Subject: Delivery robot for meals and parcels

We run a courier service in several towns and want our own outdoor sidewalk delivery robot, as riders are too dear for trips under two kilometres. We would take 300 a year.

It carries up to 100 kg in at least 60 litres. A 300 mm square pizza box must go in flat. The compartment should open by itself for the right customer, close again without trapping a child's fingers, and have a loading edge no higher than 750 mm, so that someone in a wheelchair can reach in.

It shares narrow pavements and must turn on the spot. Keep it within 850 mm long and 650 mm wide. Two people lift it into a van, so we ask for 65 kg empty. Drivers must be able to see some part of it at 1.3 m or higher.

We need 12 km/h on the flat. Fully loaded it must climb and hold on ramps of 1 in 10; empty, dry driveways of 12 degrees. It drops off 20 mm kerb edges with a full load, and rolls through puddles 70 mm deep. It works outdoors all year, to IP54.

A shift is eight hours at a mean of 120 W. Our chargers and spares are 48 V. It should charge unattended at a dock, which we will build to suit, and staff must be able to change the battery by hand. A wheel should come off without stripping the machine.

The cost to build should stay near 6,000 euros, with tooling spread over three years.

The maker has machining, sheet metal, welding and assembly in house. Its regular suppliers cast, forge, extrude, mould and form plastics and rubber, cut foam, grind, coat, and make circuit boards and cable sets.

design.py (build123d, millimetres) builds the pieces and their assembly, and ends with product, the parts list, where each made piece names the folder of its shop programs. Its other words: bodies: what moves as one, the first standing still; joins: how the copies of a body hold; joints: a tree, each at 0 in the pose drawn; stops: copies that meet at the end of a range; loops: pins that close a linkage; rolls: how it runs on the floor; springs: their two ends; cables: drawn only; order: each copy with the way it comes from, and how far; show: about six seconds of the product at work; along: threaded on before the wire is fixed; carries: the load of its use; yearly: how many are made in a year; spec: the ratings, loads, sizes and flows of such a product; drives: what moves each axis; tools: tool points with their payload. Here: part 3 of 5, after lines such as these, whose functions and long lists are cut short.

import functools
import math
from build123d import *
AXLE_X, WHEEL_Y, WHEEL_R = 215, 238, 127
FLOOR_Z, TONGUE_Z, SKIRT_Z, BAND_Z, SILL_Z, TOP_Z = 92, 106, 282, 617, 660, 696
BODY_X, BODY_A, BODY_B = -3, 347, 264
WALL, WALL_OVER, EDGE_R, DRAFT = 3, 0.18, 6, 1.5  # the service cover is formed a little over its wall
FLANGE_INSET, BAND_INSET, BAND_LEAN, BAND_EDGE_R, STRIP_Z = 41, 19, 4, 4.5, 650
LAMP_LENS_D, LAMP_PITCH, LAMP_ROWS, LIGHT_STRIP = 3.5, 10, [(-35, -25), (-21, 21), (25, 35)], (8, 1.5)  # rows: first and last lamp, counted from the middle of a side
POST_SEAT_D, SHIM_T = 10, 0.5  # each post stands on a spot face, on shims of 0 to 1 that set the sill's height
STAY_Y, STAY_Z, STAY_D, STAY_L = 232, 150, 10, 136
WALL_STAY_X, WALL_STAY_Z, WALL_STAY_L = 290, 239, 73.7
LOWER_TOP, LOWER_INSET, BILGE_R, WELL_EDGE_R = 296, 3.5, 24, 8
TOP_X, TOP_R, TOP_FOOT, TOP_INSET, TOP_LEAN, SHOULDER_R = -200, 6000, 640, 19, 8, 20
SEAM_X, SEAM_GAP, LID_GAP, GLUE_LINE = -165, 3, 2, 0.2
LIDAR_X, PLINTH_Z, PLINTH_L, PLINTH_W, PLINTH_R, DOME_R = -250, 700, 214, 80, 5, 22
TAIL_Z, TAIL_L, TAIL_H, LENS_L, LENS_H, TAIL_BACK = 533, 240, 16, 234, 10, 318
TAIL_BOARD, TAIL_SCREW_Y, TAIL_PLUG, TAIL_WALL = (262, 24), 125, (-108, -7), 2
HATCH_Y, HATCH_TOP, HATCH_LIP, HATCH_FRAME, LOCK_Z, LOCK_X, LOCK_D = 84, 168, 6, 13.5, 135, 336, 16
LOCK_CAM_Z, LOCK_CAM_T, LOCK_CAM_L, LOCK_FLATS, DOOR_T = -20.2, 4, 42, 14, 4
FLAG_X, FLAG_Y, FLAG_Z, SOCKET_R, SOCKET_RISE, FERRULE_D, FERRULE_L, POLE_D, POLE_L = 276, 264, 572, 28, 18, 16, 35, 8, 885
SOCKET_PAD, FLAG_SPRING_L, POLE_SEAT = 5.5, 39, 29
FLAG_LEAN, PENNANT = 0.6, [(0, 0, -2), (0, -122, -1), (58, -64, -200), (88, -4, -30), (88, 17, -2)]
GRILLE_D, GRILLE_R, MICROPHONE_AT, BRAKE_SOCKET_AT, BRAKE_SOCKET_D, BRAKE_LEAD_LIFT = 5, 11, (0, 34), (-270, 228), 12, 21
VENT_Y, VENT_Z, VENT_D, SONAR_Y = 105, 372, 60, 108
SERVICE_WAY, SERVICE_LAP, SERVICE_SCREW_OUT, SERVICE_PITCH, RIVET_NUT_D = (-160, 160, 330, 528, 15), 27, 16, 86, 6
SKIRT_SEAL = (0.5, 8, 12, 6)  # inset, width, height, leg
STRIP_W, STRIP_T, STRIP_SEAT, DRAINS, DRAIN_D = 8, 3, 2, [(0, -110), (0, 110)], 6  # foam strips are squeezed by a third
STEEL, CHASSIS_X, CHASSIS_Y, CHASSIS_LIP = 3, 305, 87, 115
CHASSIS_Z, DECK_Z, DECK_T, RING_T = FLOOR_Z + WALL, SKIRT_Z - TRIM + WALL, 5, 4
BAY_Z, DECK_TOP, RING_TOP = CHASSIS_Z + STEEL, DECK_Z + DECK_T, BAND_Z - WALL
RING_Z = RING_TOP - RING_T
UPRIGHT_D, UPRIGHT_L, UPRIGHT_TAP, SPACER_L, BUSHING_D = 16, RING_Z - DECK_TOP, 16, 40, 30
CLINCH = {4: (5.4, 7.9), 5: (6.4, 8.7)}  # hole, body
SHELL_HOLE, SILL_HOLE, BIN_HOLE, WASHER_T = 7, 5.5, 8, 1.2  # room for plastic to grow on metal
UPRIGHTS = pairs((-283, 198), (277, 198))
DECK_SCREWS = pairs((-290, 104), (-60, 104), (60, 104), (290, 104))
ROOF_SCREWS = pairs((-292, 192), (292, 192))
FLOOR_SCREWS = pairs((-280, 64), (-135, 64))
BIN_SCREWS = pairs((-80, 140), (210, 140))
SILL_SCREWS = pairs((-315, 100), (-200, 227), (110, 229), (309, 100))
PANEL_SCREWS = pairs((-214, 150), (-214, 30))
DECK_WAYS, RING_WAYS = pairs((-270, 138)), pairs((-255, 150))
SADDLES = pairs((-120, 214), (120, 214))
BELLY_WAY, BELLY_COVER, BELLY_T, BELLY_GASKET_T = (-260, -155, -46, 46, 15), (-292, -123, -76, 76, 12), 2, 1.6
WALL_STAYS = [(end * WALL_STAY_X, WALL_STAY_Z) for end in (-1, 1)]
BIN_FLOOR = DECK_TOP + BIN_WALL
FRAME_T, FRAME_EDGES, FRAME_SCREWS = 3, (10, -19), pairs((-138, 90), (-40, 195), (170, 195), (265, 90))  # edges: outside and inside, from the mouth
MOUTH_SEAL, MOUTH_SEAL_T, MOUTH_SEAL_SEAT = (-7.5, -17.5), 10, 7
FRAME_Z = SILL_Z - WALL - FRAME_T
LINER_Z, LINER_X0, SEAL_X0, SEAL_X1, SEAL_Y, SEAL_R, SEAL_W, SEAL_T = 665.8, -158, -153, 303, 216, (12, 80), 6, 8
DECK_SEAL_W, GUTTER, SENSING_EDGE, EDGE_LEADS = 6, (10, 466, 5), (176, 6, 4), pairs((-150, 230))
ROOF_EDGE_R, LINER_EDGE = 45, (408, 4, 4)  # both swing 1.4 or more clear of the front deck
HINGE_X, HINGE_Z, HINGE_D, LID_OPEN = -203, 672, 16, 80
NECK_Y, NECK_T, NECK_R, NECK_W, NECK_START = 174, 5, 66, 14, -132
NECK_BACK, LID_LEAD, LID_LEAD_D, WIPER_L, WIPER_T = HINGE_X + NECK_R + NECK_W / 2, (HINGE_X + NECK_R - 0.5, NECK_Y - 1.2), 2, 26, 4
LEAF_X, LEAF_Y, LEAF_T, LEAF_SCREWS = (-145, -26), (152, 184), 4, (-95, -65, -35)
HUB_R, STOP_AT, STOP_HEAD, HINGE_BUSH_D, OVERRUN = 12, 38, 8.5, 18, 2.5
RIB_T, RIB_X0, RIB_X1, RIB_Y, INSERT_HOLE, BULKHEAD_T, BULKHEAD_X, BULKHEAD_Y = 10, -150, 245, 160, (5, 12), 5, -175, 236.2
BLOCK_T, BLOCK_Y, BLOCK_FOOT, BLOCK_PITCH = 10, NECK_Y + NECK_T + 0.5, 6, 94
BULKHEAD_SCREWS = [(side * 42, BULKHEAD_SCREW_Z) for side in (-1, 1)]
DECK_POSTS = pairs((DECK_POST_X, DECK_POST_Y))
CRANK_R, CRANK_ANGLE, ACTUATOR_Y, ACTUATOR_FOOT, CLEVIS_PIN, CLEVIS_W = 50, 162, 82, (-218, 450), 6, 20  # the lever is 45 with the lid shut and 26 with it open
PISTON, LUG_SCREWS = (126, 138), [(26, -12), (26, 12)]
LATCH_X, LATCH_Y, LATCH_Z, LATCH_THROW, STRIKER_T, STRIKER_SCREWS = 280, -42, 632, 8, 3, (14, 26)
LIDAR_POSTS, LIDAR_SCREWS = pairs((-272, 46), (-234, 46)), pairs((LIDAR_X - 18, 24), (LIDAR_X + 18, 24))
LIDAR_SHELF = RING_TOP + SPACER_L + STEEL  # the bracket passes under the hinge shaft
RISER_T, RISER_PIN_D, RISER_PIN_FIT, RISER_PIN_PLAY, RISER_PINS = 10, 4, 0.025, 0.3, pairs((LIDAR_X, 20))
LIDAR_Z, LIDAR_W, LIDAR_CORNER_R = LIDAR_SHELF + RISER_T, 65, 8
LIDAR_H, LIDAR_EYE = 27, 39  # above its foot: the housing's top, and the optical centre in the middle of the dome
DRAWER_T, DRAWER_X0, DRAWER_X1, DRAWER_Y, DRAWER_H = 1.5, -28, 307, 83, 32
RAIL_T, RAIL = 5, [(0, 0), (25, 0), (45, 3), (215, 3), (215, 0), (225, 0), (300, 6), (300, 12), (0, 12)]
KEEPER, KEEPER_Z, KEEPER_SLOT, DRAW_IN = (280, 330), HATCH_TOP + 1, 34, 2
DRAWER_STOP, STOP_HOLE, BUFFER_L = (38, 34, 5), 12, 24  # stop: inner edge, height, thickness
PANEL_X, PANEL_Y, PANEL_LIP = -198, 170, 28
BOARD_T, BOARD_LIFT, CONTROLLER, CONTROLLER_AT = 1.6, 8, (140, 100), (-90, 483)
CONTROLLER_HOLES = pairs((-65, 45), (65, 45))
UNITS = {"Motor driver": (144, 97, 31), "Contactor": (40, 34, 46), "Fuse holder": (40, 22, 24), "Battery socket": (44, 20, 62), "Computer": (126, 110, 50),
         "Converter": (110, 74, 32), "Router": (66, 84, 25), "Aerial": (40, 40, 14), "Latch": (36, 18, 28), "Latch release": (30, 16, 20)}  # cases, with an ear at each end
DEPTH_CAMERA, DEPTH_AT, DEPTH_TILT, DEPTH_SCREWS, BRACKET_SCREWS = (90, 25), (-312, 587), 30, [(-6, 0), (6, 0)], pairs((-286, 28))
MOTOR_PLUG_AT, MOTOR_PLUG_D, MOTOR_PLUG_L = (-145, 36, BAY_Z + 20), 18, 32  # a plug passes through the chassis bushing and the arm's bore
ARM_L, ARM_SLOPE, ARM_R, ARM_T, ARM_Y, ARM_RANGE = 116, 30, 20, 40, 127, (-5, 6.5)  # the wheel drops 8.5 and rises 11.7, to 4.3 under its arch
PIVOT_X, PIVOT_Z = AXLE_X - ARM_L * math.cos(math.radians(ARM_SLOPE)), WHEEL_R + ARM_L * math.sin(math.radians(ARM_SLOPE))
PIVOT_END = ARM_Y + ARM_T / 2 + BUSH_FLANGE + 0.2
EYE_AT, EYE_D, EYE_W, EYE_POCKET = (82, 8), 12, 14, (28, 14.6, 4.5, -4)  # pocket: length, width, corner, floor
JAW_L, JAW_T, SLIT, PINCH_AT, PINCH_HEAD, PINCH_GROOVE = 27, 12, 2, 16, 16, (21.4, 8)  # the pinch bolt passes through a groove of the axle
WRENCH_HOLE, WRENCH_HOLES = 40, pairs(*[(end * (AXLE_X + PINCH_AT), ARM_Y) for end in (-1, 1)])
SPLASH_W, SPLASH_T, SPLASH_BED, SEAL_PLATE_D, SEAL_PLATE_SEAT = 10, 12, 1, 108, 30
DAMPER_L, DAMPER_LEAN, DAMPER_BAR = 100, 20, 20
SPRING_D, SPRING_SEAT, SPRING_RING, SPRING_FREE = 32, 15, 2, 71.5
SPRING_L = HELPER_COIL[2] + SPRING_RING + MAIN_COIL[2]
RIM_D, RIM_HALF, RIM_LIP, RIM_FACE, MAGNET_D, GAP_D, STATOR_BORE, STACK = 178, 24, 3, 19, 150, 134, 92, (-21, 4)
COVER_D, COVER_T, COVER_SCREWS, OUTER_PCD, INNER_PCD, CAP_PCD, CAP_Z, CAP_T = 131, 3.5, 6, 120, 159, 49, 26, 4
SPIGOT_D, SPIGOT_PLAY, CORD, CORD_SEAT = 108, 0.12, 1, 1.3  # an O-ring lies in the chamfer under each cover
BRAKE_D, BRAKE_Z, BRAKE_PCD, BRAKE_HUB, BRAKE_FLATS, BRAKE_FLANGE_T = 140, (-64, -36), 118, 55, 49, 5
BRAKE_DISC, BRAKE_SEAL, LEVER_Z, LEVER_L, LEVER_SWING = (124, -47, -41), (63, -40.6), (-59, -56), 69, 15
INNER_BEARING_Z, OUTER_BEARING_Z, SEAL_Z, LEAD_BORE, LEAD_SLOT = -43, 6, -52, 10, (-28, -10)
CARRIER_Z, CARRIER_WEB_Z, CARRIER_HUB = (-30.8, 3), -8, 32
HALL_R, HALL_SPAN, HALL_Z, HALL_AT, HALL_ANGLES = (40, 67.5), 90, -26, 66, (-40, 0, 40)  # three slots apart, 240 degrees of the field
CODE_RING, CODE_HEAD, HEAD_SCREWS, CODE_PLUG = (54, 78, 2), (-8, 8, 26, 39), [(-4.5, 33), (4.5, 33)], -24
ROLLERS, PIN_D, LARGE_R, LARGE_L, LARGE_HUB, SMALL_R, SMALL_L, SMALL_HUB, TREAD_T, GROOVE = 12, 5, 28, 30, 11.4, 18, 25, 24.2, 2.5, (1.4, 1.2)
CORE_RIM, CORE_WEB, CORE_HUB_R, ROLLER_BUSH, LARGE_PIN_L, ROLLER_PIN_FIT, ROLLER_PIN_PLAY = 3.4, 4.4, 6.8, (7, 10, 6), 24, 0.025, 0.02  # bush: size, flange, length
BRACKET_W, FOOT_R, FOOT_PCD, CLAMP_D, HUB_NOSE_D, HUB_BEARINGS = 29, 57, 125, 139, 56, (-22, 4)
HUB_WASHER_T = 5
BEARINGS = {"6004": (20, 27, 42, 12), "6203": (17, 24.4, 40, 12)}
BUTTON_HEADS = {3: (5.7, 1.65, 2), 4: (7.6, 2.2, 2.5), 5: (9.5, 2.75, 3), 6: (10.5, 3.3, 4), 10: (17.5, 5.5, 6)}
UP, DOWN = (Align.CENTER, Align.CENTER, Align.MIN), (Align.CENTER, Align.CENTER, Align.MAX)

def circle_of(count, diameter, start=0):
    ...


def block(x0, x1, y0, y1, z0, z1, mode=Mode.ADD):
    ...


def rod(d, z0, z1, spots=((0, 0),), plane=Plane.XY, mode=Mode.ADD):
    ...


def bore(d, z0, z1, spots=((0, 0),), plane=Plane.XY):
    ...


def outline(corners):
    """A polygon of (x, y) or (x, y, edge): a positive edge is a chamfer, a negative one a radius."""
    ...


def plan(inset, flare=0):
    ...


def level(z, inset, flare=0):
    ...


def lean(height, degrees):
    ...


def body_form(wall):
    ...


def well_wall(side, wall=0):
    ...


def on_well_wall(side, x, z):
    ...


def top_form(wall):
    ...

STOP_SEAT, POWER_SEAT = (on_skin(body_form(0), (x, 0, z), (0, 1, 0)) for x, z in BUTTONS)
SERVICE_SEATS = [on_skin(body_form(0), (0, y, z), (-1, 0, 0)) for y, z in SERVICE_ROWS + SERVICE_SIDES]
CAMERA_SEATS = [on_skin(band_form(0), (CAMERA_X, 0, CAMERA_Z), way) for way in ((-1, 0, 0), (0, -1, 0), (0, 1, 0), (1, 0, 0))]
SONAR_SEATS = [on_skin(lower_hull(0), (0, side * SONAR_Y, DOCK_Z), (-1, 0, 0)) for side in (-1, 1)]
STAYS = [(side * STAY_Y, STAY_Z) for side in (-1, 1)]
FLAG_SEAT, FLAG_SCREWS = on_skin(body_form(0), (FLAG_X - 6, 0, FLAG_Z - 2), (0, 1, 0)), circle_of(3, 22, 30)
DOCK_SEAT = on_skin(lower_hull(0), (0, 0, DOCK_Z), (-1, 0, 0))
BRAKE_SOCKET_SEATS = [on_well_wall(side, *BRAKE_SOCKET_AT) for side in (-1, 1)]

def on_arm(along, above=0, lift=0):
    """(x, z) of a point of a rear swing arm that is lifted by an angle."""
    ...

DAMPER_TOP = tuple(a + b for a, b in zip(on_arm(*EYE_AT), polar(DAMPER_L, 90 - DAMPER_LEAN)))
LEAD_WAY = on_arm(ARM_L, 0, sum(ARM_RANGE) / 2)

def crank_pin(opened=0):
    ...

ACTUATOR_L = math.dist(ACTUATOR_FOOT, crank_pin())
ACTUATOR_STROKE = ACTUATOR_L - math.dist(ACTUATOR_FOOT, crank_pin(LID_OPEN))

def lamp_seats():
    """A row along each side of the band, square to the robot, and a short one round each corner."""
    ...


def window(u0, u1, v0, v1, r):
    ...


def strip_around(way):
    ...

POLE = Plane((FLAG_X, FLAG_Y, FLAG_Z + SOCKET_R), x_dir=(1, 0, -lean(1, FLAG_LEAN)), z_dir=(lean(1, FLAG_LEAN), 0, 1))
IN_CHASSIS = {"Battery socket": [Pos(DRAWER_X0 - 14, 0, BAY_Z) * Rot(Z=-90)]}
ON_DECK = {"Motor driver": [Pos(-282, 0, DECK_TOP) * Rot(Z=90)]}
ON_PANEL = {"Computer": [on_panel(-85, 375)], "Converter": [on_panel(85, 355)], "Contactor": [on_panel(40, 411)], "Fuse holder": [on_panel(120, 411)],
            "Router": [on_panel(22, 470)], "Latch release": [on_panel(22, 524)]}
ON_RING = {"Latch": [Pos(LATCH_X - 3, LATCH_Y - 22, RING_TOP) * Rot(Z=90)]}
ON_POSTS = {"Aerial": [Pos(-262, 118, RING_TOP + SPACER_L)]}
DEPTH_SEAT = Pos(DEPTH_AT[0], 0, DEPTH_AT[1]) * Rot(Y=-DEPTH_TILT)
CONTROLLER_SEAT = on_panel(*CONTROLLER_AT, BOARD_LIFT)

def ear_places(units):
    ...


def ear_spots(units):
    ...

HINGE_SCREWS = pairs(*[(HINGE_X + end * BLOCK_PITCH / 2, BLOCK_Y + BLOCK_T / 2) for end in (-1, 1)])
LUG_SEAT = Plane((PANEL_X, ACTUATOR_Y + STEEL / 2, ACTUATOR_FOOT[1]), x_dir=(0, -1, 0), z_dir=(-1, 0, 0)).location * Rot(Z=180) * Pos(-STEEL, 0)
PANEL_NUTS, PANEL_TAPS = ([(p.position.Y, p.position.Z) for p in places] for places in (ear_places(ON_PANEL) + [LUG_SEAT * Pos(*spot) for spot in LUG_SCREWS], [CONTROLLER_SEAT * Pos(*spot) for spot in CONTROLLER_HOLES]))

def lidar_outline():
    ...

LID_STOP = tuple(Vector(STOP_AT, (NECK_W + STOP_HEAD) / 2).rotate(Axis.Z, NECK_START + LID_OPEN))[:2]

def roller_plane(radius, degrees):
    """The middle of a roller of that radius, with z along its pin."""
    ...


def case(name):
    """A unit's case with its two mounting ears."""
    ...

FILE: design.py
def vent(depth):
    """A louvre whose slats fall outward; the filter mat behind it and a fan's blades aren't drawn"""
    r = VENT_D / 2
    with BuildPart() as louvre:
        with Locations(*[Pos(0, 8 * k, 2.5) * Rot(X=-50) for k in range(-3, 4)]):
            Box(VENT_D, 7, 1.4)
        rod(VENT_D - 2, 0, 5, mode=Mode.INTERSECT)
        revolve(Plane.XZ * outline([(r - 2, -depth), (r, -depth), (r, 0), (r + 7, 0), (r + 6, 5, -2), (r - 2, 5)]), Axis.Z)
    return louvre.part


def make_latch_release():
    """Its knob pulls the bolt back through a Bowden cable; drawn as one with its case"""
    height = UNITS["Latch release"][2]
    with BuildPart() as release:
        case("Latch release")
        rod(6, height, height + 12)
        rod(20, height + 12, height + 18)
    return release.part


def make_latch():
    with BuildPart() as latch:
        case("Latch")
        bore(8.1, 0, 18, [(-3, LATCH_Z - RING_TOP)], Plane.YZ)
        bore(10.1, -4 - LATCH_THROW, 4, [(-3, LATCH_Z - RING_TOP)], Plane.YZ)
    return latch.part


def make_latch_bolt():
    with BuildPart() as bolt:
        rod(8, 0, 28, [(-3, LATCH_Z - RING_TOP)], Plane.YZ)
        chamfer(bolt.edges().sort_by(Axis.X)[-1], 1.5)
        rod(10, -4, 4, [(-3, LATCH_Z - RING_TOP)], Plane.YZ)
    return bolt.part


def make_lidar():
    """Its square housing stays under the deck, and its round neck carries the dome through the plinth."""
    with BuildPart() as lidar:
        extrude(lidar_outline(), LIDAR_H)
        rod(2 * DOME_R, LIDAR_H, LIDAR_EYE)  # its upper half stands above the plinth
        with Locations((0, 0, LIDAR_EYE)):
            Sphere(DOME_R, arc_size1=0, align=UP)
        rod(12, 0, 40, [(0, 14)], Plane.XZ)
        bore(3, 0, 7, [(x - LIDAR_X, y) for x, y in LIDAR_SCREWS])
    return lidar.part


def make_lid_actuator():
    """z runs from the foot's pin to the rod's; both pins lie along y."""
    with BuildPart() as actuator:
        rod(CLEVIS_W, -8, 156)
        extrude(Pos(0, 0, 26) * window(-17, 17, -14, 50, 12), 24)
        rod(30, 50, 108, [(0, 32)])
        block(-12, 12, -STEEL / 2 - 0.3, STEEL / 2 + 0.3, -8, 24, Mode.SUBTRACT)
        bore(CLEVIS_PIN, -12, 12, plane=Plane.XZ)
        bore(17.1, PISTON[0] - ACTUATOR_STROKE - OVERRUN, PISTON[1] + OVERRUN)
        bore(16.1, PISTON[1], 156)
    return actuator.part


def make_lid_actuator_rod():
    with BuildPart() as ram:
        rod(17, *PISTON)
        rod(16, PISTON[1], ACTUATOR_L)
        rod(CLEVIS_W, ACTUATOR_L - 19, ACTUATOR_L + 7)
        block(-12, 12, -NECK_T / 2 - 0.3, NECK_T / 2 + 0.3, ACTUATOR_L - 15, ACTUATOR_L + 7, Mode.SUBTRACT)
        bore(CLEVIS_PIN, -12, 12, [(0, ACTUATOR_L)], Plane.XZ)
    return ram.part


def make_emergency_stop_button():
    with BuildPart() as button:
        revolve(Plane.XZ * outline([(0, -38), (9.5, -38), (9.5, -14), (11, -14), (11, 0), (15, 0), (15, 6), (9, 6), (9, 13), (20, 13), (20, 24, -7), (0, 24)]), Axis.Z)
    return button.part


def make_power_button():
    with BuildPart() as button:
        revolve(Plane.XZ * outline([(0, -30), (9, -30), (9, -14), (11, -14), (11, 0), (12.5, 0), (12.5, 2.5, 1.5), (8.5, 2.5), (8, 2), (0, 2)]), Axis.Z)
    return button.part


def make_microphone():
    with BuildPart() as microphone:
        rod(10, -7, 0)
        bore(GRILLE_D, -1, 0)
    return microphone.part


def make_headlight():
    with BuildPart() as lamp:
        revolve(Plane.XZ * outline([(0, -22), (11, -22), (11, 0), (26, 0), (25, 6, -2), (21, 6), (20, 8, -2), (0, 8)]), Axis.Z)
    return lamp.part


def make_speaker():
    with BuildPart() as speaker:
        revolve(Plane.XZ * outline([(0, -22), (13, -22), (13, -12), (25, -4), (25, 0), (19, 0), (6, -6), (0, -6)]), Axis.Z)
    return speaker.part


def make_dock_contacts():
    with BuildPart() as dock:
        extrude(window(-45, 45, -28, 28, 8), 7)
        for y in (-16, 16):
            extrude(window(-38, 38, y - 5, y + 5, 4), 9)
        rod(9, 7, 8.5)
        rod(22, -16, 0)
    return dock.part


def make_lock_barrel():
    with BuildPart() as barrel:
        revolve(Plane.XZ * outline([(5.55, -16), (LOCK_D / 2, -16), (LOCK_D / 2, 0), (10, 0), (10, 3.5, 1.5), (6.55, 3.5), (6.55, 1.5), (5.55, 1.5)]), Axis.Z)
        revolve(Plane.XZ * outline([(5, -16), (6.5, -16), (6.5, -13.8), (5, -13.8)]), Axis.Z, 40 + 90, mode=Mode.SUBTRACT)
        for side in (-1, 1):
            block(side * LOCK_FLATS / 2, side * LOCK_D, -LOCK_D, LOCK_D, -16, 0, Mode.SUBTRACT)
    return barrel.part


def key_shape():
    """A key with its blade along -z and its bow in the yz plane."""
    block(-1, 1, -3.5, 3.5, -15, 12)
    extrude(Plane.YZ * window(-12, 12, 9, 34, 9), 2, both=True)


def make_lock_plug_with_key():
    with BuildPart() as plug:
        rod(11, LOCK_CAM_Z + LOCK_CAM_T, 3.5)
        rod(13, 1.6, 3.5)
        block(-3, 3, -3, 3, LOCK_CAM_Z + 0.2, 0)
        revolve(Plane.XZ * outline([(5, -16), (6.4, -16), (6.4, -14), (5, -14)]), Axis.Z, 40)  # stop lug
        key_shape()
        bore(4, LOCK_CAM_Z, LOCK_CAM_Z + 10)
        bore(5, -3, 3, [(-6, 27)], Plane.YZ)
    return plug.part


def make_lock_cam():
    with BuildPart() as cam:
        extrude(Pos(0, 0, LOCK_CAM_Z) * window(-9.5, 9.5, -9, LOCK_CAM_L, 4), LOCK_CAM_T)
        block(-3.03, 3.03, -3.03, 3.03, LOCK_CAM_Z, 0, Mode.SUBTRACT)
    return cam.part


def make_spare_key():
    with BuildPart() as key:
        key_shape()
        bore(5, -3, 3, [(0, 29)], Plane.YZ)
    return key.part


def make_light_strip():
    """Its lenses look through the band, and its adhesive face seals their holes."""
    width, thickness = LIGHT_STRIP
    with BuildPart() as strip:
        for depth, mode in ((0.03, Mode.ADD), (thickness, Mode.SUBTRACT)):
            loft([level(z, BAND_INSET + WALL + depth + lean(z - BAND_Z, BAND_LEAN)) for z in (STRIP_Z - width / 2, STRIP_Z + width / 2)], ruled=True, mode=mode)
        block(-400, 0, -150, 150, BAND_Z, SILL_Z, Mode.SUBTRACT)
        with Locations(*lamp_seats()):
            Cylinder(LAMP_LENS_D / 2 - 0.25, WALL + thickness / 2, align=DOWN)
    return strip.part


def make_skirt_seal():
    """Stands on the lower shell's rim, with its stiff leg inside; the body squeezes it sideways by 28%."""
    inset, width, height, leg = SKIRT_SEAL
    with BuildPart() as seal:
        extrude(level(LOWER_TOP, inset), height, dir=(0, 0, 1))
        extrude(level(LOWER_TOP, LOWER_INSET + WALL + 0.3), leg, dir=(0, 0, -1))
        extrude(level(LOWER_TOP, inset + width), height, both=True, mode=Mode.SUBTRACT)
    return seal.part


def make_band_gasket():
    with BuildPart() as gasket:
        extrude(level(BAND_Z, BAND_INSET + 0.5), STRIP_T, dir=(0, 0, 1))
        extrude(level(BAND_Z, BAND_INSET + 0.5 + STRIP_W), STRIP_T, dir=(0, 0, 1), mode=Mode.SUBTRACT)
    return gasket.part


def make_service_cover_gasket():
    outer, inner = body_form(-STRIP_T), body_form(0)
    with BuildPart() as gasket:
        extrude(Plane.YZ * strip_around(SERVICE_WAY), 400, dir=(-1, 0, 0))
        add(outer, mode=Mode.INTERSECT)
        add(inner, mode=Mode.SUBTRACT)
    return gasket.part


def make_belly_gasket():
    with BuildPart() as gasket:
        extrude(strip_around(BELLY_WAY), BELLY_GASKET_T, dir=(0, 0, 1))
    return gasket.part


def make_drawer_buffer():
    with BuildPart() as buffer:
        Box(STRIP_W, BUFFER_L, STRIP_T, align=UP)
    return buffer.part


def make_deck_seal():
    """Runs under the front deck's rim and its bulkhead, round the hinge bay."""
    inset = TOP_INSET + lean(SILL_Z + STRIP_T - TOP_FOOT, TOP_LEAN)
    with BuildPart() as seal:
        with BuildSketch(Plane.XY.offset(SILL_Z)):
            for width, mode in ((0, Mode.ADD), (DECK_SEAL_W, Mode.SUBTRACT)):
                add(plan(inset + width).split(Plane.YZ.offset(BULKHEAD_X + DECK_SEAL_W - width), Keep.BOTTOM), mode=mode)
        extrude(amount=STRIP_T, dir=(0, 0, 1))
    return seal.part


def make_gutter():
    """Lies under the roof's seam, and spills over both edges of the sill."""
    width, length, height = GUTTER
    with BuildPart() as gutter:
        Box(*GUTTER, align=UP)
        block(1 - width / 2, width / 2 - 1, -length, length, 1, height, Mode.SUBTRACT)
    return gutter.part


def make_sensing_edge():
    """A finger under the lid's side, where the lid has most leverage, presses it and sends the lid back up."""
    length, width, height = SENSING_EDGE
    with BuildPart() as edge:
        extrude(Plane.YZ.offset(-width) * outline([(-width / 2, 0), (width / 2, 0), (width / 2, height, -2), (-width / 2, height, -2)]), length)
    return edge.part


def make_roof_sensing_edge():
    """Lies under the skin's front edge from side to side, and meets a finger in the roof's seam before the skin does"""
    _, width, height = SENSING_EDGE
    skin, below = top_form(WALL + 0.03), top_form(WALL + height)
    with BuildPart() as edge:
        for radius, mode in ((ROOF_EDGE_R + width, Mode.ADD), (ROOF_EDGE_R, Mode.SUBTRACT)):
            rod(2 * radius, -BODY_B, BODY_B, [(HINGE_X, HINGE_Z)], Plane.XZ, mode)
        block(SEAM_X, 0, -BODY_B, BODY_B, LINER_Z, TOP_Z, Mode.INTERSECT)
        add(skin, mode=Mode.INTERSECT)
        add(below, mode=Mode.SUBTRACT)
    return edge.part


def make_liner_sensing_edge():
    """Guards the liner's front edge, which passes the front deck at half stroke"""
    length, width, height = LINER_EDGE
    with BuildPart() as edge:
        extrude(Plane.XZ * outline([(0, 0), (0, -height, -1.5), (width, -height, -1.5), (width, 0)]), length / 2, both=True)
    return edge.part


def make_wire_saddle():
    with BuildPart() as saddle:
        extrude(Plane.YZ * window(-7, 7, 0, 38, 3), 2.5, both=True)
        extrude(Plane.YZ * window(-5, 5, 12, 36, 2), 2.5, both=True, mode=Mode.SUBTRACT)
        block(-3, 3, -0.5, 0.5, 35, 38, Mode.SUBTRACT)
        block(-10, 10, -7, 7, 0, 3)
    return saddle.part


def make_flag_pole():
    with BuildPart() as pole:
        rod(POLE_D, 0, POLE_L)
        block(-POLE_D, POLE_D, -0.55, 0.55, POLE_L + PENNANT[1][1], POLE_L, Mode.SUBTRACT)
    return pole.part


# ======== Standard parts

def ring_of(bore_d, outside, height):
    with BuildPart() as ring:
        rod(outside, 0, height)
        bore(bore_d, 0, height)
    return ring.part


def round_ring(bore_d, cord):
    with BuildPart() as ring:
        Torus((bore_d + cord) / 2, cord / 2)
    return ring.part


def bearing_ring(size, inner):
    bore_d, split_d, outside, width = BEARINGS[size]
    with BuildPart() as ring:
        rod(split_d if inner else outside, 0, width)
        bore(bore_d if inner else split_d + 0.06, 0, width)
        chamfer(ring.edges().filter_by(GeomType.CIRCLE).group_by(SortBy.RADIUS)[0 if inner else -1], 0.5)
    return ring.part


def hexagon(flats, z0, z1, mode=Mode.ADD):
    extrude(Pos(0, 0, z0) * outline(circle_of(6, flats / math.cos(math.pi / 6))), z1 - z0, mode=mode)


def button_screw(d, length):
    head, height, key = BUTTON_HEADS[d]
    with BuildPart() as screw:
        with BuildSketch(Plane.XZ):
            with BuildLine():
                Polyline((0.6 * key, height), (0, height), (0, -length), (0.4 * d, -length), (d / 2, 0.1 * d - length), (d / 2, 0), (head / 2, 0), (head / 2, 0.15 * height))
                RadiusArc((head / 2, 0.15 * height), (0.6 * key, height), -0.6 * head)
            make_face()
        revolve(axis=Axis.Z)
        hexagon(key, 0.4 * height, height, Mode.SUBTRACT)
    return screw.part


def cap_screw(d, length, head):
    with BuildPart() as screw:
        revolve(Plane.XZ * outline([(0, -length), (d / 2, -length, 0.5), (d / 2, 0), (head / 2, 0), (head / 2, d, 0.08 * d), (0, d)]), Axis.Z)
        hexagon(0.8 * d, 0.45 * d, d, Mode.SUBTRACT)
    return screw.part


def make_clinch_stud():
    with BuildPart() as clinch_stud:
        revolve(Plane.XZ * outline([(0, 0), (2, 0), (2, 12, 0.45), (0, 12)]), Axis.Z)
    return clinch_stud.part


def make_threaded_insert():
    with BuildPart() as insert:
        rod(INSERT_HOLE[0], -8, 0)
        bore(4, -8, 0)
    return insert.part


def make_rivet_nut():
    with BuildPart() as rivet_nut:
        rod(12, 0, STRIP_SEAT)
        rod(RIVET_NUT_D, -11, 0)
        bore(4, -7, STRIP_SEAT)
    return rivet_nut.part


def make_clevis_pin():
    with BuildPart() as pin:
        rod(10, -2, 0)
        rod(CLEVIS_PIN - 0.05, 0, CLEVIS_W + 0.3)
        rod(5, 0, CLEVIS_W + 3)
        rod(CLEVIS_PIN - 0.05, CLEVIS_W + 1.05, CLEVIS_W + 3)
    return pin.part


def make_e_clip():
    with BuildPart() as clip:
        rod(11, 0, 0.7)
        bore(5, 0, 0.7)
        block(0, 6, -2.05, 2.05, 0, 0.7, Mode.SUBTRACT)
    return clip.part


def sunk_screw(d, length):
    with BuildPart() as screw:
        revolve(Plane.XZ * outline([(0, 0), (0, -length), (d / 2, -length, 0.1 * d), (d / 2, -0.62 * d), (1.12 * d, 0)]), Axis.Z)
        hexagon(BUTTON_HEADS[d][2], -0.4 * d, 0, Mode.SUBTRACT)
    return screw.part


def tapping_screw(d, length):
    with BuildPart() as screw:
        revolve(Plane.XZ * outline([(0, -length), (0.1 * d, -length), (d / 2, 0.8 * d - length), (d / 2, 0), (0.95 * d, 0), (0.95 * d, 0.75 * d, -0.4 * d), (0, 0.75 * d)]), Axis.Z)
        for a, b in ((0.45, 0.1), (0.1, 0.45)):
            block(-a * d, a * d, -b * d, b * d, 0.3 * d, d, Mode.SUBTRACT)
    return screw.part


def nut(d, flats, height, collar=0):
    with BuildPart() as hex_nut:
        hexagon(flats, 0, height)
        if collar:
            rod(flats - 1, height, height + collar)
        bore(d, 0, height + collar)
    return hex_nut.part


def clinch_nut(d):
    shank, body = CLINCH[d]
    with BuildPart() as insert:
        rod(body, 0, 2)
        rod(shank, -0.9, 0)
        bore(d, -0.9, 2)
    return insert.part


def standoff(d, flats, length):
    with BuildPart() as post:
        hexagon(flats, 0, length)
        rod(d, -2 * d, 0)
        bore(d, length - 2.2 * d, length)
    return post.part


def dowel(d, length):
    with BuildPart() as pin:
        rod(d, 0, length)
        chamfer(pin.edges().filter_by(GeomType.CIRCLE), d / 10)
    return pin.part


def parallel_key(key, d):
    width, height, depth, length, middle = key
    with BuildPart() as bar:
        with BuildSketch(Plane.YZ.offset(d / 2 - depth)):
            with Locations((0, middle)):
                SlotOverall(length, width, rotation=90)
        extrude(amount=height)
    return bar.part


def make_cable_bushing():
    with BuildPart() as bushing:
        rod(BUSHING_D, -7, 0)
        rod(BUSHING_D + 4, 0, 1.5)
        bore(BUSHING_D - 4, -7, 1.5)
    return bushing.part


def make_blanking_plug():
    with BuildPart() as blank:
        rod(WRENCH_HOLE, -5, 0)
        rod(WRENCH_HOLE + 4, 0, 1.5)
        bore(WRENCH_HOLE - 6, -5, -1)
    return blank.part


def make_brake_socket():
    """M12 socket to IEC 61076-2-101, set from behind: with its nut off, it stays with the harness when the shell is lowered."""
    with BuildPart() as socket:
        rod(BRAKE_SOCKET_D, -WALL - 8, 12)
        hexagon(15, -WALL - 3, -WALL)
    return socket.part


def make_brake_plug():
    with BuildPart() as angled:
        rod(15, 4, 30)
        fillet(angled.edges().sort_by(Axis.Z)[-1], 3)
        rod(10, 0, 26, [(0, BRAKE_LEAD_LIFT)], Plane.YZ)
        bore(BRAKE_SOCKET_D, 4, 13)
    return angled.part


def make_motor_plug():
    with BuildPart() as half:
        revolve(Plane.XZ * outline([(0, -10), (6, -10, 1), (6, 0), (MOTOR_PLUG_D / 2, 0), (MOTOR_PLUG_D / 2, MOTOR_PLUG_L, 2), (0, MOTOR_PLUG_L)]), Axis.Z)
    return half.part


def make_motor_coupler():
    with BuildPart() as half:
        revolve(Plane.XZ * outline([(0, -10.5), (6.05, -10.5), (6.05, 0), (MOTOR_PLUG_D / 2, 0), (MOTOR_PLUG_D / 2, -MOTOR_PLUG_L, 2), (0, -MOTOR_PLUG_L)]), Axis.Z)
    return half.part


def make_plug_clip():
    height = MOTOR_PLUG_AT[2] - BAY_Z
    with BuildPart() as clip:
        block(-12, 12, -12, 12, 0, 2)
        block(-6, 6, -4, 4, 0, height)
        rod(MOTOR_PLUG_D + 3, -6, 6, [(0, height)], Plane.YZ)
        bore(MOTOR_PLUG_D, -6, 6, [(0, height)], Plane.YZ)
        block(-6, 6, 0.6 - MOTOR_PLUG_D / 2, MOTOR_PLUG_D / 2 - 0.6, height, 2 * height, Mode.SUBTRACT)
    return clip.part


# ======== Where each copy sits, what it moves with, and how it goes in

PLACES, BODIES, JOINS, JOINTS, LOOPS, STOPS, SPRINGS = {}, {"frame": []}, [], [], [], [], []
HERE, ABOVE, BELOW, FRONT, REAR = Location(), [0, 0, 1], [0, 0, -1], [-1, 0, 0], [1, 0, 0]
CORNERS = {"front left": (-1, -1), "front right": (-1, 1), "rear left": (1, -1), "rear right": (1, 1)}


def last(piece, back=0):
    return f"{piece}-{len(PLACES[piece]) - back}"


def fit(piece, places, way=None, travel=30, body="frame", **joins):
    """Places copies and gives their step; without a way they come along their own z."""
    places, names = places if isinstance(places, list) else [places], []
    for place in places:
        PLACES.setdefault(piece, []).append(place)
        names.append(last(piece))
        JOINS.extend([names[-1], other, how] for how, others in joins.items() for other in (others if isinstance(others, list) else [others]))
    BODIES.setdefault(body, []).extend(names)
    return {"put": names, "from": list(Vector(way) if way else Plane(places[0]).z_dir), "travel": travel}


def together(first, *others):
    return {**first, "put": [name for step in (first, *others) for name in step["put"]]}


def group(name, steps, way, travel):
    return [{"group": name, "steps": steps}, {"put": ["@" + name], "from": list(Vector(way)), "travel": travel}]


def joint(name, kind, on, place, **more):
    plane = Plane(place)
    JOINTS.append({"name": name, "type": kind, "on": on, "moves": name, "at": list(plane.origin), "axis": list(plane.z_dir), **more})


def at(spots, z, base=HERE, flip=False):
    return [base * Pos(x, y, z) * Rot(X=180 * flip) for x, y in spots]


def across(x, y, z, side=1):
    return Plane((x, y, z), x_dir=(-side, 0, 0), z_dir=(0, side, 0)).location


def bearing(size, place, way, fixed, turning, shaft, housing):
    return together(fit(f"Bearing {size} outer ring", place, way, 40, turning, press=housing), fit(f"Bearing {size} inner ring", place, way, 40, fixed, press=shaft))


def suspension(name):
    end, side = CORNERS[name]
    arm, damper, ram, out = f"{name} arm", f"{name} damper", f"{name} damper rod", Vector(0, side, 0)
    pivot, eye, top = (Vector(end * x, side * ARM_Y, z) for x, z in (on_arm(0), on_arm(*EYE_AT), DAMPER_TOP))
    link = Plane(pivot, x_dir=Vector(end * AXLE_X, side * ARM_Y, WHEEL_R) - pivot, z_dir=(0, -end, 0)).location
    strut = Plane(top, x_dir=Vector(0, 1, 0).cross(top - eye), z_dir=top - eye).location
    on_pivot, on_eye, on_top = (across(*point, side) for point in (pivot, eye, top))
    seats = [strut * Pos(0, 0, -SPRING_SEAT - drop) for drop in (0, SPRING_L)]
    steps = group(arm, [
        fit("Swing arm", link, body=arm),
        *[fit("Pivot bush", on_pivot * Rot(X=flip) * Pos(0, 0, ARM_T / 2), body=arm, press=last("Swing arm")) for flip in (0, 180)],
        together(fit("Damper body", strut, Plane(link).y_dir, body=damper), fit("Damper rod", strut, body=ram), fit("Damper spring", seats[1], body=damper)),
        fit("Damper pin", on_eye * Pos(0, 0, -ARM_T / 2), body=arm, press=last("Swing arm")),
    ], out, 45) + [
        fit("Large washer M10", on_pivot * Pos(0, 0, PIVOT_END - ARM_Y)),
        fit("Pivot screw, thread lock", on_pivot * Pos(0, 0, PIVOT_END - ARM_Y + 3)),
        fit("Washer M8", on_top * Pos(0, 0, 7.2)),
        fit("Lock nut M8", on_top * Pos(0, 0, 8.8)),
    ]
    joint(arm, "hinge", "frame", link, range=list(ARM_RANGE))
    joint(damper, "hinge", "frame", on_top)  # it and its rod move only as far as the arm takes them
    joint(ram, "slide", damper, strut * Pos(0, 0, -DAMPER_L / 2))
    LOOPS.append({"between": [ram, arm], "at": list(eye), "axis": [0, 1, 0]})
    STOPS.extend({"joint": arm, "at": limit, "between": [last("Damper rod"), last("Damper body")]} for limit in ARM_RANGE)
    SPRINGS.append({"copy": last("Damper spring"), "from": [damper, list(seats[0].position)], "to": [ram, list(seats[1].position)]})
    return steps


def axle_place(name):
    """Its x points along the arm to the pivot, where the key lies."""
    end, side = CORNERS[name]
    return Plane((end * AXLE_X, side * WHEEL_Y, WHEEL_R), x_dir=(end * (PIVOT_X - AXLE_X), 0, PIVOT_Z - WHEEL_R), z_dir=(0, side, 0)).location


def pinch_bolt(name):
    end, side = CORNERS[name]
    arm, axle = f"Swing arm-{list(CORNERS).index(name) + 1}", last("Motor axle" if end < 0 else "Stub axle")
    JOINS.append([arm, axle, "clamp"])
    return [fit("Pinch bolt, thread lock", at([(end * (AXLE_X + PINCH_AT), side * ARM_Y)], WHEEL_R - JAW_T, flip=True), travel=70, body=f"{name} arm")]

def drive_wheel(name):
    end, side = CORNERS[name]
    arm, wheel, out = f"{name} arm", f"{name} wheel", Vector(0, side, 0)
    axle, hub = axle_place(name), across(end * AXLE_X, side * WHEEL_Y, WHEEL_R, side) * Rot(Z=100)
    brake, release, sensors, k = axle * Rot(Z=-side * 120), f"{name} brake release", axle * Rot(Z=180), 1 + (side > 0)
    joint(wheel, "hinge", arm, across(*hub.position, -1))
    joint(release, "hinge", arm, brake * Pos(0, 0, sum(LEVER_Z) / 2), range=[0, LEVER_SWING], holds_by=[f"Brake body-{k}", f"Brake lever-{k}"])
    return group(wheel, [
        fit("Motor axle", axle, body=arm),
        *group(f"{name} inner cover", [
            fit("Inner motor cover", hub, body=wheel),
            bearing("6004", hub * Pos(0, 0, INNER_BEARING_Z), out, arm, wheel, last("Motor axle"), last("Inner motor cover")),
            fit("Shaft seal", hub * Pos(0, 0, SEAL_Z), -out, body=wheel, press=last("Inner motor cover")),
            fit("Encoder ring", hub * Pos(0, 0, INNER_BEARING_Z + 12), body=wheel, glue=last("Inner motor cover")),
        ], out, 90),
        together(fit("Brake body", brake, -out, 110, arm), fit("Brake disc", hub, body=wheel), fit("Brake lever", brake, body=release),
                 fit("Brake switch", brake, body=arm), fit("Brake seal", axle * Pos(0, 0, BRAKE_SEAL[1]), body=arm)),
        fit("Axle key", axle, Plane(axle).x_dir, 70, arm),
        fit("Brake flange", axle, -out, 80, arm, glue=last("Motor axle")),  # with retaining compound
        fit("Lock screw M5x12", at(circle_of(3, BRAKE_PCD, 60), BRAKE_Z[0] - BRAKE_FLANGE_T, axle, True), body=arm),
        {**fit("Stator key", axle, body=arm), "path": [list(Plane(axle).x_dir * 10), list(out * 70)]},
        *group(f"{name} stator", [
            fit("Stator carrier", axle, body=arm, press=last("Motor axle")),
            fit("Motor stator", axle, -out, 50, arm, press=last("Stator carrier")),
            fit("Hall sensor", [sensors * Rot(Z=angle) for angle in HALL_ANGLES], -out, body=arm, glue=last("Motor stator")),
            fit("Hall board", sensors * Pos(0, 0, HALL_Z - BOARD_T), -out, body=arm, glue=last("Motor stator")),
            fit("Encoder head", axle, -out, body=arm),
            fit("Lock screw M3x16", at(HEAD_SCREWS, CARRIER_Z[1], axle), body=arm),
        ], out, 60),
        {**fit("Lead potting", axle, -out, body=arm, glue=last("Motor axle")), "in_place": "poured"},
        fit("Support ring", axle * Pos(0, 0, CARRIER_Z[1]), body=arm),
        fit("Inner cover O-ring", hub * Pos(0, 0, 0.4 * CORD - RIM_HALF), travel=60, body=wheel),
        *group(f"{name} rim", [
            fit("Rim", hub, body=wheel),
            fit("Motor rotor", hub, -out, 40, wheel, glue=last("Rim")),
            fit("Tyre", hub, out, 60, wheel, glue=last("Rim")),  # stretched over the lip and bonded
        ], out, 70),
        fit("Lock screw M4x10", at(circle_of(COVER_SCREWS, INNER_PCD), -RIM_HALF - COVER_T, hub, True), body=wheel),
        fit("Outer cover O-ring", hub * Pos(0, 0, RIM_FACE - 0.4 * CORD), body=wheel),
        fit("Outer motor cover", hub, body=wheel),
        fit("Lock screw M4x8", at(circle_of(COVER_SCREWS, OUTER_PCD), RIM_FACE + COVER_T, hub), body=wheel),
        bearing("6203", hub * Pos(0, 0, OUTER_BEARING_Z), out, arm, wheel, last("Motor axle"), last("Outer motor cover")),
        fit("Washer M12", axle * Pos(0, 0, OUTER_BEARING_Z + 12), body=arm),
        fit("Hub nut, thread lock", axle * Pos(0, 0, OUTER_BEARING_Z + 14.5), body=arm),
        fit("Centre cap O-ring", hub * Pos(0, 0, CAP_Z - 0.4 * CORD), body=wheel),
        fit("Centre cap", hub, body=wheel),
        fit("Lock screw M3x8", at(circle_of(3, CAP_PCD), CAP_Z + CAP_T, hub), body=wheel),
    ], out, 170) + pinch_bolt(name)


def roller(kind, wheel, place, way, travel):
    name = f"{wheel} {kind.lower()} roller {len(PLACES.get(kind + ' roller core', [])) % ROLLERS + 1}"
    joint(name, "hinge", wheel, place)
    steps = [fit(f"{kind} roller core", place, body=name), fit(f"{kind} roller tread", place, body=name, overmould=last(f"{kind} roller core"))]
    for flip in (0, 180):
        steps.append(fit("Roller bush", place * Rot(X=flip) * Pos(0, 0, (LARGE_HUB if kind == "Large" else SMALL_HUB) / 2), travel=15, body=name, press=last(f"{kind} roller core")))
    return group(name, steps, way, travel)


def half_ring(wheel, hub, half):
    """Six brackets plugged together by the pins of the large rollers; the two halves close, and part again, along their parallel end pins."""
    steps, pitch = [], 360 / ROLLERS
    for k in range(ROLLERS // 2):
        angle = 180 * half + (k + 0.5) * pitch
        small, behind, ahead = (hub * roller_plane(r, angle + step * pitch / 2).location for r, step in ((SMALL_R, 0), (LARGE_R, -1), (LARGE_R, 1)))
        steps += group(f"{wheel} bracket {half * ROLLERS // 2 + k + 1}", [
            fit("Roller bracket", hub * Rot(Z=angle), body=wheel),
            *roller("Small", wheel, small, Plane(small).x_dir, 30),
            fit("Small roller pin", small * Pos(0, 0, -20), travel=42, body=wheel, press=last("Roller bracket")),
        ], Plane(behind).z_dir, 14)
        steps += [fit("Large roller pin", ahead * Pos(0, 0, -LARGE_PIN_L / 2), travel=12, body=wheel, press=last("Roller bracket")), *roller("Large", wheel, ahead, Plane(ahead).z_dir, 28)]
    return steps


def omni_wheel(name):
    end, side = CORNERS[name]
    arm, wheel, out = f"{name} arm", f"{name} wheel", Vector(0, side, 0)
    axle, ring = axle_place(name), across(end * AXLE_X, side * WHEEL_Y, WHEEL_R, side)
    hub = ring * Rot(Z=180 / ROLLERS)
    joint(wheel, "hinge", arm, across(*hub.position, -1))
    return group(wheel, [
        fit("Stub axle", axle, body=arm),
        fit("Seal plate", axle * Pos(0, 0, BRAKE_Z[0] - BRAKE_FLANGE_T), -out, 80, arm, glue=last("Stub axle")),
        *group(f"{name} hub", [
            fit("Omni hub", hub, body=wheel),
            bearing("6004", hub * Pos(0, 0, HUB_BEARINGS[0]), -out, arm, wheel, last("Stub axle"), last("Omni hub")),
            fit("Bearing spacer", axle, out, 40, arm),
            bearing("6004", hub * Pos(0, 0, HUB_BEARINGS[1]), out, arm, wheel, last("Stub axle"), last("Omni hub")),
            *group(f"{name} roller ring", [step for half in (0, 1) for step in group(f"{name} half ring {half + 1}", half_ring(wheel, ring, half), BELOW, 40)], out, 60),
            fit("Clamp ring", hub * Pos(0, 0, BRACKET_W / 2), body=wheel),
            fit("Lock screw M4x40", at(circle_of(ROLLERS, FOOT_PCD), BRACKET_W / 2 + STEEL, hub), travel=45, body=wheel),
        ], out, 60),
        fit("Hub washer", axle * Pos(0, 0, HUB_BEARINGS[1] + 12), out, 40, arm),
        fit("Hub nut, thread lock", axle * Pos(0, 0, HUB_BEARINGS[1] + 12 + HUB_WASHER_T), body=arm),
        fit("Omni cap", ring, body=wheel, snap=last("Clamp ring")),
    ], out, 170) + pinch_bolt(name)


def units(table, fastener):
    steps = []
    for name, places in table.items():
        step = fit(name, places, travel=60)
        steps.append(together(step, fit("Latch bolt", places, body="latch")) if name == "Latch" else step)
    return steps + [fit(fastener, ear_places(table))]


def clevis(place, body):
    return [fit("Clevis pin", place * Pos(0, 0, -CLEVIS_W / 2), -Plane(place).z_dir, 26, body),
            fit("E-clip", place * Pos(0, 0, CLEVIS_W / 2 + 0.32) * Rot(Z=180), Plane(place).x_dir, 12, body, snap=last("Clevis pin"))]


def bolt_held_back(steps):
    return [*steps[:-1], {**steps[-1], "aside": {"Latch bolt-1": [0, -LATCH_THROW, 0]}}]


def through_wall(piece, seat, nut_piece="Panel nut M22", lift=0):
    """Each of these units is sold with a sealing ring under its flange, which is drawn as part of it"""
    return [fit(piece, seat.offset(lift).location, travel=45), fit(nut_piece, seat.location * Pos(0, 0, -WALL - 0.04) * Rot(X=180), travel=40)]


ACTUATOR = Plane((ACTUATOR_FOOT[0], ACTUATOR_Y, ACTUATOR_FOOT[1]), x_dir=(crank_pin()[1] - ACTUATOR_FOOT[1], 0, ACTUATOR_FOOT[0] - crank_pin()[0]),
                 z_dir=(crank_pin()[0] - ACTUATOR_FOOT[0], 0, crank_pin()[1] - ACTUATOR_FOOT[1])).location
FOOT_PIN, CRANK_PIN = (across(x, ACTUATOR_Y, z, -1) for x, z in (ACTUATOR_FOOT, crank_pin()))
HINGE = across(HINGE_X, 0, HINGE_Z, -1)
LOCK = Plane((LOCK_X, 0, LOCK_Z), x_dir=(0, 1, 0), z_dir=REAR).location
KEY_EYE = (LOCK * Pos(0, -6, 27)).position
TAIL_SEAT = Plane((TAIL_BACK - BOARD_T, 0, TAIL_Z), x_dir=(0, 1, 0), z_dir=REAR).location
END_ON, POLE_FOOT = Plane.YZ.location, POLE.offset(FLAG_SPRING_L + FERRULE_L - POLE_SEAT).location
SIDES = {-1: "Chassis side-1", 1: "Chassis side-2"}


def either_side(y, thickness, base):
    """A flat piece that starts at y, and its twin on the right."""
    return [base * Pos(0, 0, y), base * Pos(0, 0, -y - thickness)]


def left_and_right(z, thickness):
    """A level flat piece that is drawn for the right; turned over, it is the left."""
    return [Pos(0, 0, z + thickness) * Rot(X=180), Pos(0, 0, z)]


def splash_seal(end, side):
    """Drawn for the rear left and front right corners; turned over, it fits the other two. Squeezed, it also beds on the wall's rounded foot."""
    wall = Plane(on_well_wall(side, 0, 0).origin, x_dir=(-side, 0, 0), z_dir=well_wall(side).z_dir).offset(-SPLASH_BED)
    return fit("Splash seal", wall.location * (Pos(0, 0, SPLASH_T) * Rot(Y=180) if end == side else HERE), wall.z_dir, glue="Lower shell-1")


def motor_plug(side):
    x, y, z = MOTOR_PLUG_AT
    place = Plane((x, side * y, z), z_dir=FRONT).location
    return [{**fit("Plug clip", Pos(x + MOTOR_PLUG_L / 2, side * y, BAY_Z), glue="Chassis floor-1"), "path": [[0, 0, 20], [50, 0, 0], [0, 0, 190]]},
            together(fit("Motor coupler", place, ABOVE, 25, snap=last("Plug clip")), fit("Motor plug", place))]


def brake_plug(seat):
    return [fit("Brake socket", seat.offset(-0.04).location, -seat.z_dir, 20), fit("Socket nut M12", seat.location), fit("Brake plug", seat.location)]


def hinge_bearing(side):
    place = either_side(BLOCK_Y, BLOCK_T, HINGE)[side > 0]
    return group(f"{'right' if side > 0 else 'left'} hinge bearing", [
        fit("Hinge block", place),
        fit("Hinge bush", place, press=last("Hinge block")),
        fit("Lid stop screw, thread lock", at([LID_STOP], BLOCK_T * (side > 0), place, side < 0)),
    ], (0, side, 0), 30)


def lid_rib(side):
    return group(f"{'right' if side > 0 else 'left'} lid rib", [
        fit("Lid rib", across(0, side * RIB_Y + RIB_T / 2, 0, -1), body="lid", glue="Lid liner-1"),
        fit("Threaded insert M4", at([(x, side * RIB_Y) for x in LEAF_SCREWS], LINER_Z + WALL, flip=True), body="lid", press=last("Lid rib")),
    ], ABOVE, 30)


def front_deck_post(x, y):
    return group(f"{'right' if y > 0 else 'left'} front deck post", [
        fit("Front deck post", across(0, y + RIB_T / 2, 0, -1), glue="Front deck-1"),
        fit("Threaded insert M4", at([(x, y)], RING_TOP, flip=True), press=last("Front deck post")),
    ], BELOW, 40)


ORDER = [
    fit("Chassis floor", Pos(0, 0, CHASSIS_Z)),  # the chassis is MAG welded in a jig, its rails along their top edge only, and powder coated with threads and journals masked
    fit("Clinch nut M5", at(FLOOR_SCREWS, BAY_Z), press="Chassis floor-1"),
    fit("Clinch stud M4", at(ear_spots(IN_CHASSIS), CHASSIS_Z), BELOW, press="Chassis floor-1"),
    fit("Chassis side", [Rot(Z=180), HERE], weld="Chassis floor-1"),
    *[fit("Drawer rail", place, (0, -side, 0), weld=wall) for (side, wall), place in zip(SIDES.items(), either_side(CHASSIS_Y - STEEL - RAIL_T, RAIL_T, across(0, 0, BAY_Z + DRAWER_H + 0.5, -1)))],
    fit("Lock keeper", Pos(0, 0, KEEPER_Z), REAR, weld=list(SIDES.values())),
    *[fit("Drawer stop", Plane((DRAWER_X0 - STRIP_SEAT - DRAWER_STOP[2] * (side > 0), 0, 0), x_dir=(0, side, 0), z_dir=(side, 0, 0)).location, ABOVE, weld=["Chassis floor-1", wall]) for side, wall in SIDES.items()],
    fit("Pivot tube", [across(end * PIVOT_X, 0, PIVOT_Z) for end in (-1, 1)], travel=280, weld=list(SIDES.values())),
    fit("Damper shaft", [across(end * DAMPER_TOP[0], 0, DAMPER_TOP[1]) for end in (-1, 1)], travel=280, weld=list(SIDES.values())),
    *[fit("Clinch nut M5", at([(x, y) for x, y in DECK_SCREWS if side * y > 0], DECK_Z - STEEL, flip=True), travel=5, press=wall) for side, wall in SIDES.items()],
    *[fit("Cable bushing", across(-LEAD_WAY[0], side * CHASSIS_Y, LEAD_WAY[1], side), press=wall) for side, wall in SIDES.items()],  # all bushings snap in by fingers that aren't drawn
    *[fit("Pivot shaft", place, travel=280, glue=f"Pivot tube-{k}") for k, place in enumerate(PLACES["Pivot tube"], 1)],
    *[step for name in CORNERS for step in suspension(name)],
    *units(IN_CHASSIS, "Lock nut M4"),
    *[fit("Drawer buffer", END_ON * Pos(side * (DRAWER_STOP[0] + STRIP_W), BAY_Z + DRAWER_H / 2 + 2, DRAWER_X0 - STRIP_SEAT), glue=f"Drawer stop-{k}") for k, side in enumerate(SIDES, 1)],
    *[fit("Wall stay", [across(x, side * (CHASSIS_Y + WALL_STAY_L / 2), z, side) for x, z in WALL_STAYS]) for side in SIDES],
    *[fit("Lock screw M4x10", [across(x, side * (CHASSIS_Y - STEEL), z, -side) for x, z in WALL_STAYS]) for side in SIDES],
    *group("lower shell", [
        fit("Lower shell", HERE),
        *through_wall("Dock contacts", DOCK_SEAT),
        *[step for seat in SONAR_SEATS for step in through_wall("Ultrasonic sensor", seat)],
        fit("Well stay", at(STAYS, 0, END_ON), ABOVE, 160),
        *[fit("Lock screw M4x10", at(STAYS, end * (STAY_L / 2 + WALL + 0.25), END_ON, end < 0)) for end in (-1, 1)],
        *[splash_seal(*corner) for corner in CORNERS.values()],
        fit("Belly gasket", Pos(0, 0, FLOOR_Z - BELLY_GASKET_T), BELOW, glue="Lower shell-1"),
    ], BELOW, 210),
    *[fit("Lock screw M4x10", [across(x, side * (CHASSIS_Y + WALL_STAY_L + WALL + 0.27), z, side) for x, z in WALL_STAYS]) for side in SIDES],
    *[step for seat in BRAKE_SOCKET_SEATS for step in brake_plug(seat)],
    *drive_wheel("front left"), *drive_wheel("front right"), *omni_wheel("rear left"), *omni_wheel("rear right"),
    *motor_plug(-1), *motor_plug(1),
    fit("Large washer M5", at(FLOOR_SCREWS, FLOOR_Z, flip=True)),
    fit("Belly cover", Pos(0, 0, FLOOR_Z - WASHER_T - BELLY_T), BELOW),
    fit("Lock screw M5x12", at(FLOOR_SCREWS, FLOOR_Z - WASHER_T - BELLY_T, flip=True)),
    fit("Blanking plug", at(WRENCH_HOLES, FLOOR_Z, flip=True), press="Lower shell-1"),  # its bead behind the wall isn't drawn
    *group("deck", [
        fit("Deck plate", Pos(0, 0, DECK_Z)),
        fit("Upright", at(UPRIGHTS, DECK_TOP)),
        fit("Sunk screw M6x16", at(UPRIGHTS, DECK_Z, flip=True)),
        fit("Cable bushing", at(DECK_WAYS, DECK_TOP), press="Deck plate-1"),
        *group("electronics panel", [
            fit("Electronics panel", HERE),
            *[fit("Clinch nut M5", at(PANEL_SCREWS, z, flip=flip), press="Electronics panel-1") for z, flip in ((DECK_TOP + STEEL, False), (RING_Z - STEEL, True))],
            fit("Clinch nut M4", at(PANEL_NUTS, PANEL_X + STEEL, END_ON), press="Electronics panel-1"),
        ], ABOVE, 30),
        fit("Lock screw M5x12", at(PANEL_SCREWS, DECK_Z, flip=True)),
        *units(ON_DECK, "Lock screw M4x8"),
        *units(ON_PANEL, "Lock screw M4x10"),
        fit("Board standoff", at(CONTROLLER_HOLES, -BOARD_LIFT, CONTROLLER_SEAT)),
        fit("Controller board", CONTROLLER_SEAT),
        fit("Lock screw M3x6", at(CONTROLLER_HOLES, BOARD_T, CONTROLLER_SEAT)),
        fit("Actuator lug", LUG_SEAT),
        fit("Lock screw M4x8", at(LUG_SCREWS, STEEL, LUG_SEAT)),
        together(fit("Lid actuator", ACTUATOR, FRONT, 70, "actuator"), fit("Lid actuator rod", ACTUATOR, body="actuator rod")),
        *clevis(FOOT_PIN, "actuator"),
    ], ABOVE, 40),
    fit("Sunk screw M5x12", at(DECK_SCREWS, DECK_TOP)),
    *[{**fit(piece, at([(x, y)], DECK_Z - WALL - drop, flip=True)), "path": [[0, 0, -12], [math.copysign(100, x), 0, 0]]}
      for x, y in ROOF_SCREWS for piece, drop in (("Large washer M5", 0), ("Lock screw M5x10", WASHER_T))],
    fit("Skirt seal", HERE, travel=340, glue="Lower shell-1"),
    fit("Cargo bin", HERE, travel=340),
    fit("Thick washer M5", at(BIN_SCREWS, BIN_FLOOR)),
    fit("Lock screw M5x12", at(BIN_SCREWS, BIN_FLOOR + STRIP_SEAT)),
    *group("body", [
        fit("Body shell", HERE),
        fit("Top ring", Pos(0, 0, RING_Z), BELOW, 520),
        fit("Shim", at(SILL_SCREWS, BAND_Z - SHIM_T)),
        fit("Spacer post", at(SILL_SCREWS, BAND_Z)),
        fit("Cable bushing", at(RING_WAYS, RING_TOP), press="Top ring-1"),
        *group("depth camera", [
            fit("Camera bracket", HERE),
            fit("Depth camera", DEPTH_SEAT, BELOW),
            *[fit("Lock screw M3x8", at(DEPTH_SCREWS, end * (DEPTH_CAMERA[0] / 2 + STEEL), DEPTH_SEAT * Plane.XZ.location, end < 0)) for end in (-1, 1)],
        ], BELOW, 60),
        fit("Lock screw M4x8", at(BRACKET_SCREWS, RING_Z - STEEL, flip=True)),
        fit("Visor", HERE, FRONT, glue="Body shell-1"),
        *through_wall("Emergency stop button", STOP_SEAT), *through_wall("Power button", POWER_SEAT),
        *[fit("Rivet nut M4", seat.location, crimp="Body shell-1") for seat in SERVICE_SEATS],  # set with sealant under the flange; their bulge behind the wall isn't drawn
        fit("Service cover gasket", HERE, FRONT, glue="Body shell-1"),
        *group("tail light", [
            fit("Tail light housing", HERE),
            fit("Tail light lens", Pos(TAIL_BACK + 8, 0, TAIL_Z - LENS_H / 2), REAR, glue="Tail light housing-1"),
            fit("Tail light board", TAIL_SEAT, FRONT),
            fit("Tapping screw 2.9x9.5", at([(-TAIL_SCREW_Y, 0), (TAIL_SCREW_Y, 0)], 0, TAIL_SEAT, True)),
        ], FRONT, 30),
        *group("flag socket", [
            fit("Flag socket", HERE),
            *[fit(piece, POLE.location * Pos(0, 0, -z) * Rot(X=180), -FLAG_SEAT.z_dir, 50) for piece, z in (("Washer M8", SOCKET_PAD), ("Flag nut, thread lock", SOCKET_PAD + 1.6))],
            fit("Flag spring foot", POLE.location),
            fit("Flag ferrule", POLE.offset(FLAG_SPRING_L).location),  # with thread lock
        ], FLAG_SEAT.z_dir, 30),
        fit("Tapping screw 4.2x13", at(FLAG_SCREWS, -WALL - 0.12, FLAG_SEAT.location, True)),
    ], ABOVE, 600),
    fit("Lock screw M6x12", at(UPRIGHTS, RING_TOP)),
    fit("Lock screw M5x12", at(PANEL_SCREWS, RING_TOP)),
    *bolt_held_back(units(ON_RING, "Lock screw M4x8")),
    fit("Spacer post", at(LIDAR_POSTS + ear_spots(ON_POSTS), RING_TOP)),
    fit("Wire saddle", at(SADDLES, RING_TOP), glue="Top ring-1"),
    *group("lidar", [
        fit("Lidar bracket", HERE),
        fit("Clinch nut M4", at(BULKHEAD_SCREWS, BULKHEAD_X - STEEL, END_ON, True), press="Lidar bracket-1"),
        *group("lidar riser", [
            fit("Lidar riser", Pos(0, 0, LIDAR_SHELF)),
            fit("Riser pin", at(RISER_PINS, LIDAR_SHELF - STEEL), BELOW, press="Lidar riser-1"),
        ], ABOVE, 30),
        fit("Lidar", Pos(LIDAR_X, 0, LIDAR_Z)),
        fit("Lidar seal", Pos(LIDAR_X, 0, LIDAR_Z + LIDAR_H), glue="Lidar-1"),
        fit("Lock screw M3x18", at(LIDAR_SCREWS, LIDAR_SHELF - STEEL, flip=True)),
    ], ABOVE, 50),
    fit("Lock screw M4x10", at(LIDAR_POSTS, LIDAR_SHELF)),
    *group("mouth frame", [
        fit("Mouth frame", Pos(0, 0, FRAME_Z)),
        fit("Clinch nut M4", at(FRAME_SCREWS, FRAME_Z, flip=True), press="Mouth frame-1"),
        fit("Mouth seal", Pos(0, 0, FRAME_Z - MOUTH_SEAL_T), BELOW, glue="Mouth frame-1"),
    ], ABOVE, 30),
    *group("hinge", [
        fit("Hinge shaft", HINGE, body="lid"),  # crank, goosenecks and leaves are TIG welded in a jig, the hubs on their inner sides and the leaves from above, ground flush
        fit("Lid crank", HINGE * Pos(0, 0, -ACTUATOR_Y - NECK_T / 2) * Rot(Z=CRANK_ANGLE), (0, 1, 0), 110, "lid", weld="Hinge shaft-1"),
        *[fit("Gooseneck", place, (0, side, 0), body="lid", weld="Hinge shaft-1") for side, place in zip((-1, 1), either_side(NECK_Y, NECK_T, HINGE))],
        *[fit("Hinge leaf", place, REAR, body="lid", weld=f"Gooseneck-{k}") for k, place in enumerate(left_and_right(LINER_Z - LEAF_T, LEAF_T), 1)],
        *hinge_bearing(-1), *hinge_bearing(1),
    ], ABOVE, 110),
    fit("Lock screw M4x10", at(HINGE_SCREWS, RING_TOP + BLOCK_FOOT), travel=80),
    *clevis(CRANK_PIN, "actuator rod"),
    fit("Band gasket", HERE, travel=60, glue="Body shell-1"),
    *group("band", [
        fit("Window band", HERE),
        fit("Light strip", HERE, BELOW, 50, glue="Window band-1"),
        *[step for seat in CAMERA_SEATS for step in through_wall("Camera", seat, "Lock nut M16")],
    ], ABOVE, 100),
    fit("Lock screw M4x10", at(SILL_SCREWS + FRAME_SCREWS, SILL_Z)),
    fit("Gooseneck wiper", left_and_right(SILL_Z - WALL, WIPER_T), REAR, 60, glue="Mouth frame-1"),
    fit("Lid seal", Pos(0, 0, SILL_Z), glue="Window band-1"),
    fit("Deck seal", HERE, travel=50, glue="Window band-1"),
    fit("Gutter", Pos(SEAM_X + 1, 0, SILL_Z), glue="Window band-1"),
    fit("Sensing edge", at(EDGE_LEADS, SILL_Z), glue="Window band-1"),
    *units(ON_POSTS, "Lock screw M4x10"),
    *group("front deck", [
        fit("Front deck", HERE),
        fit("Bulkhead", END_ON * Pos(0, 0, BULKHEAD_X), BELOW, 40, glue="Front deck-1"),
        *[step for spot in DECK_POSTS for step in front_deck_post(*spot)],  # bonded in a jig that sets their feet from the deck's rim
    ], ABOVE, 70),
    *[{**fit("Lock screw M4x10", at([(x, y)], RING_Z, flip=True)), "path": [[0, 0, -110], [0, -math.copysign(40, y), 0], [-100, 0, 0]]}
      for x, y in DECK_POSTS],  # through the service opening
    fit("Lock screw M4x10", at(BULKHEAD_SCREWS, BULKHEAD_X + BULKHEAD_T, END_ON)),
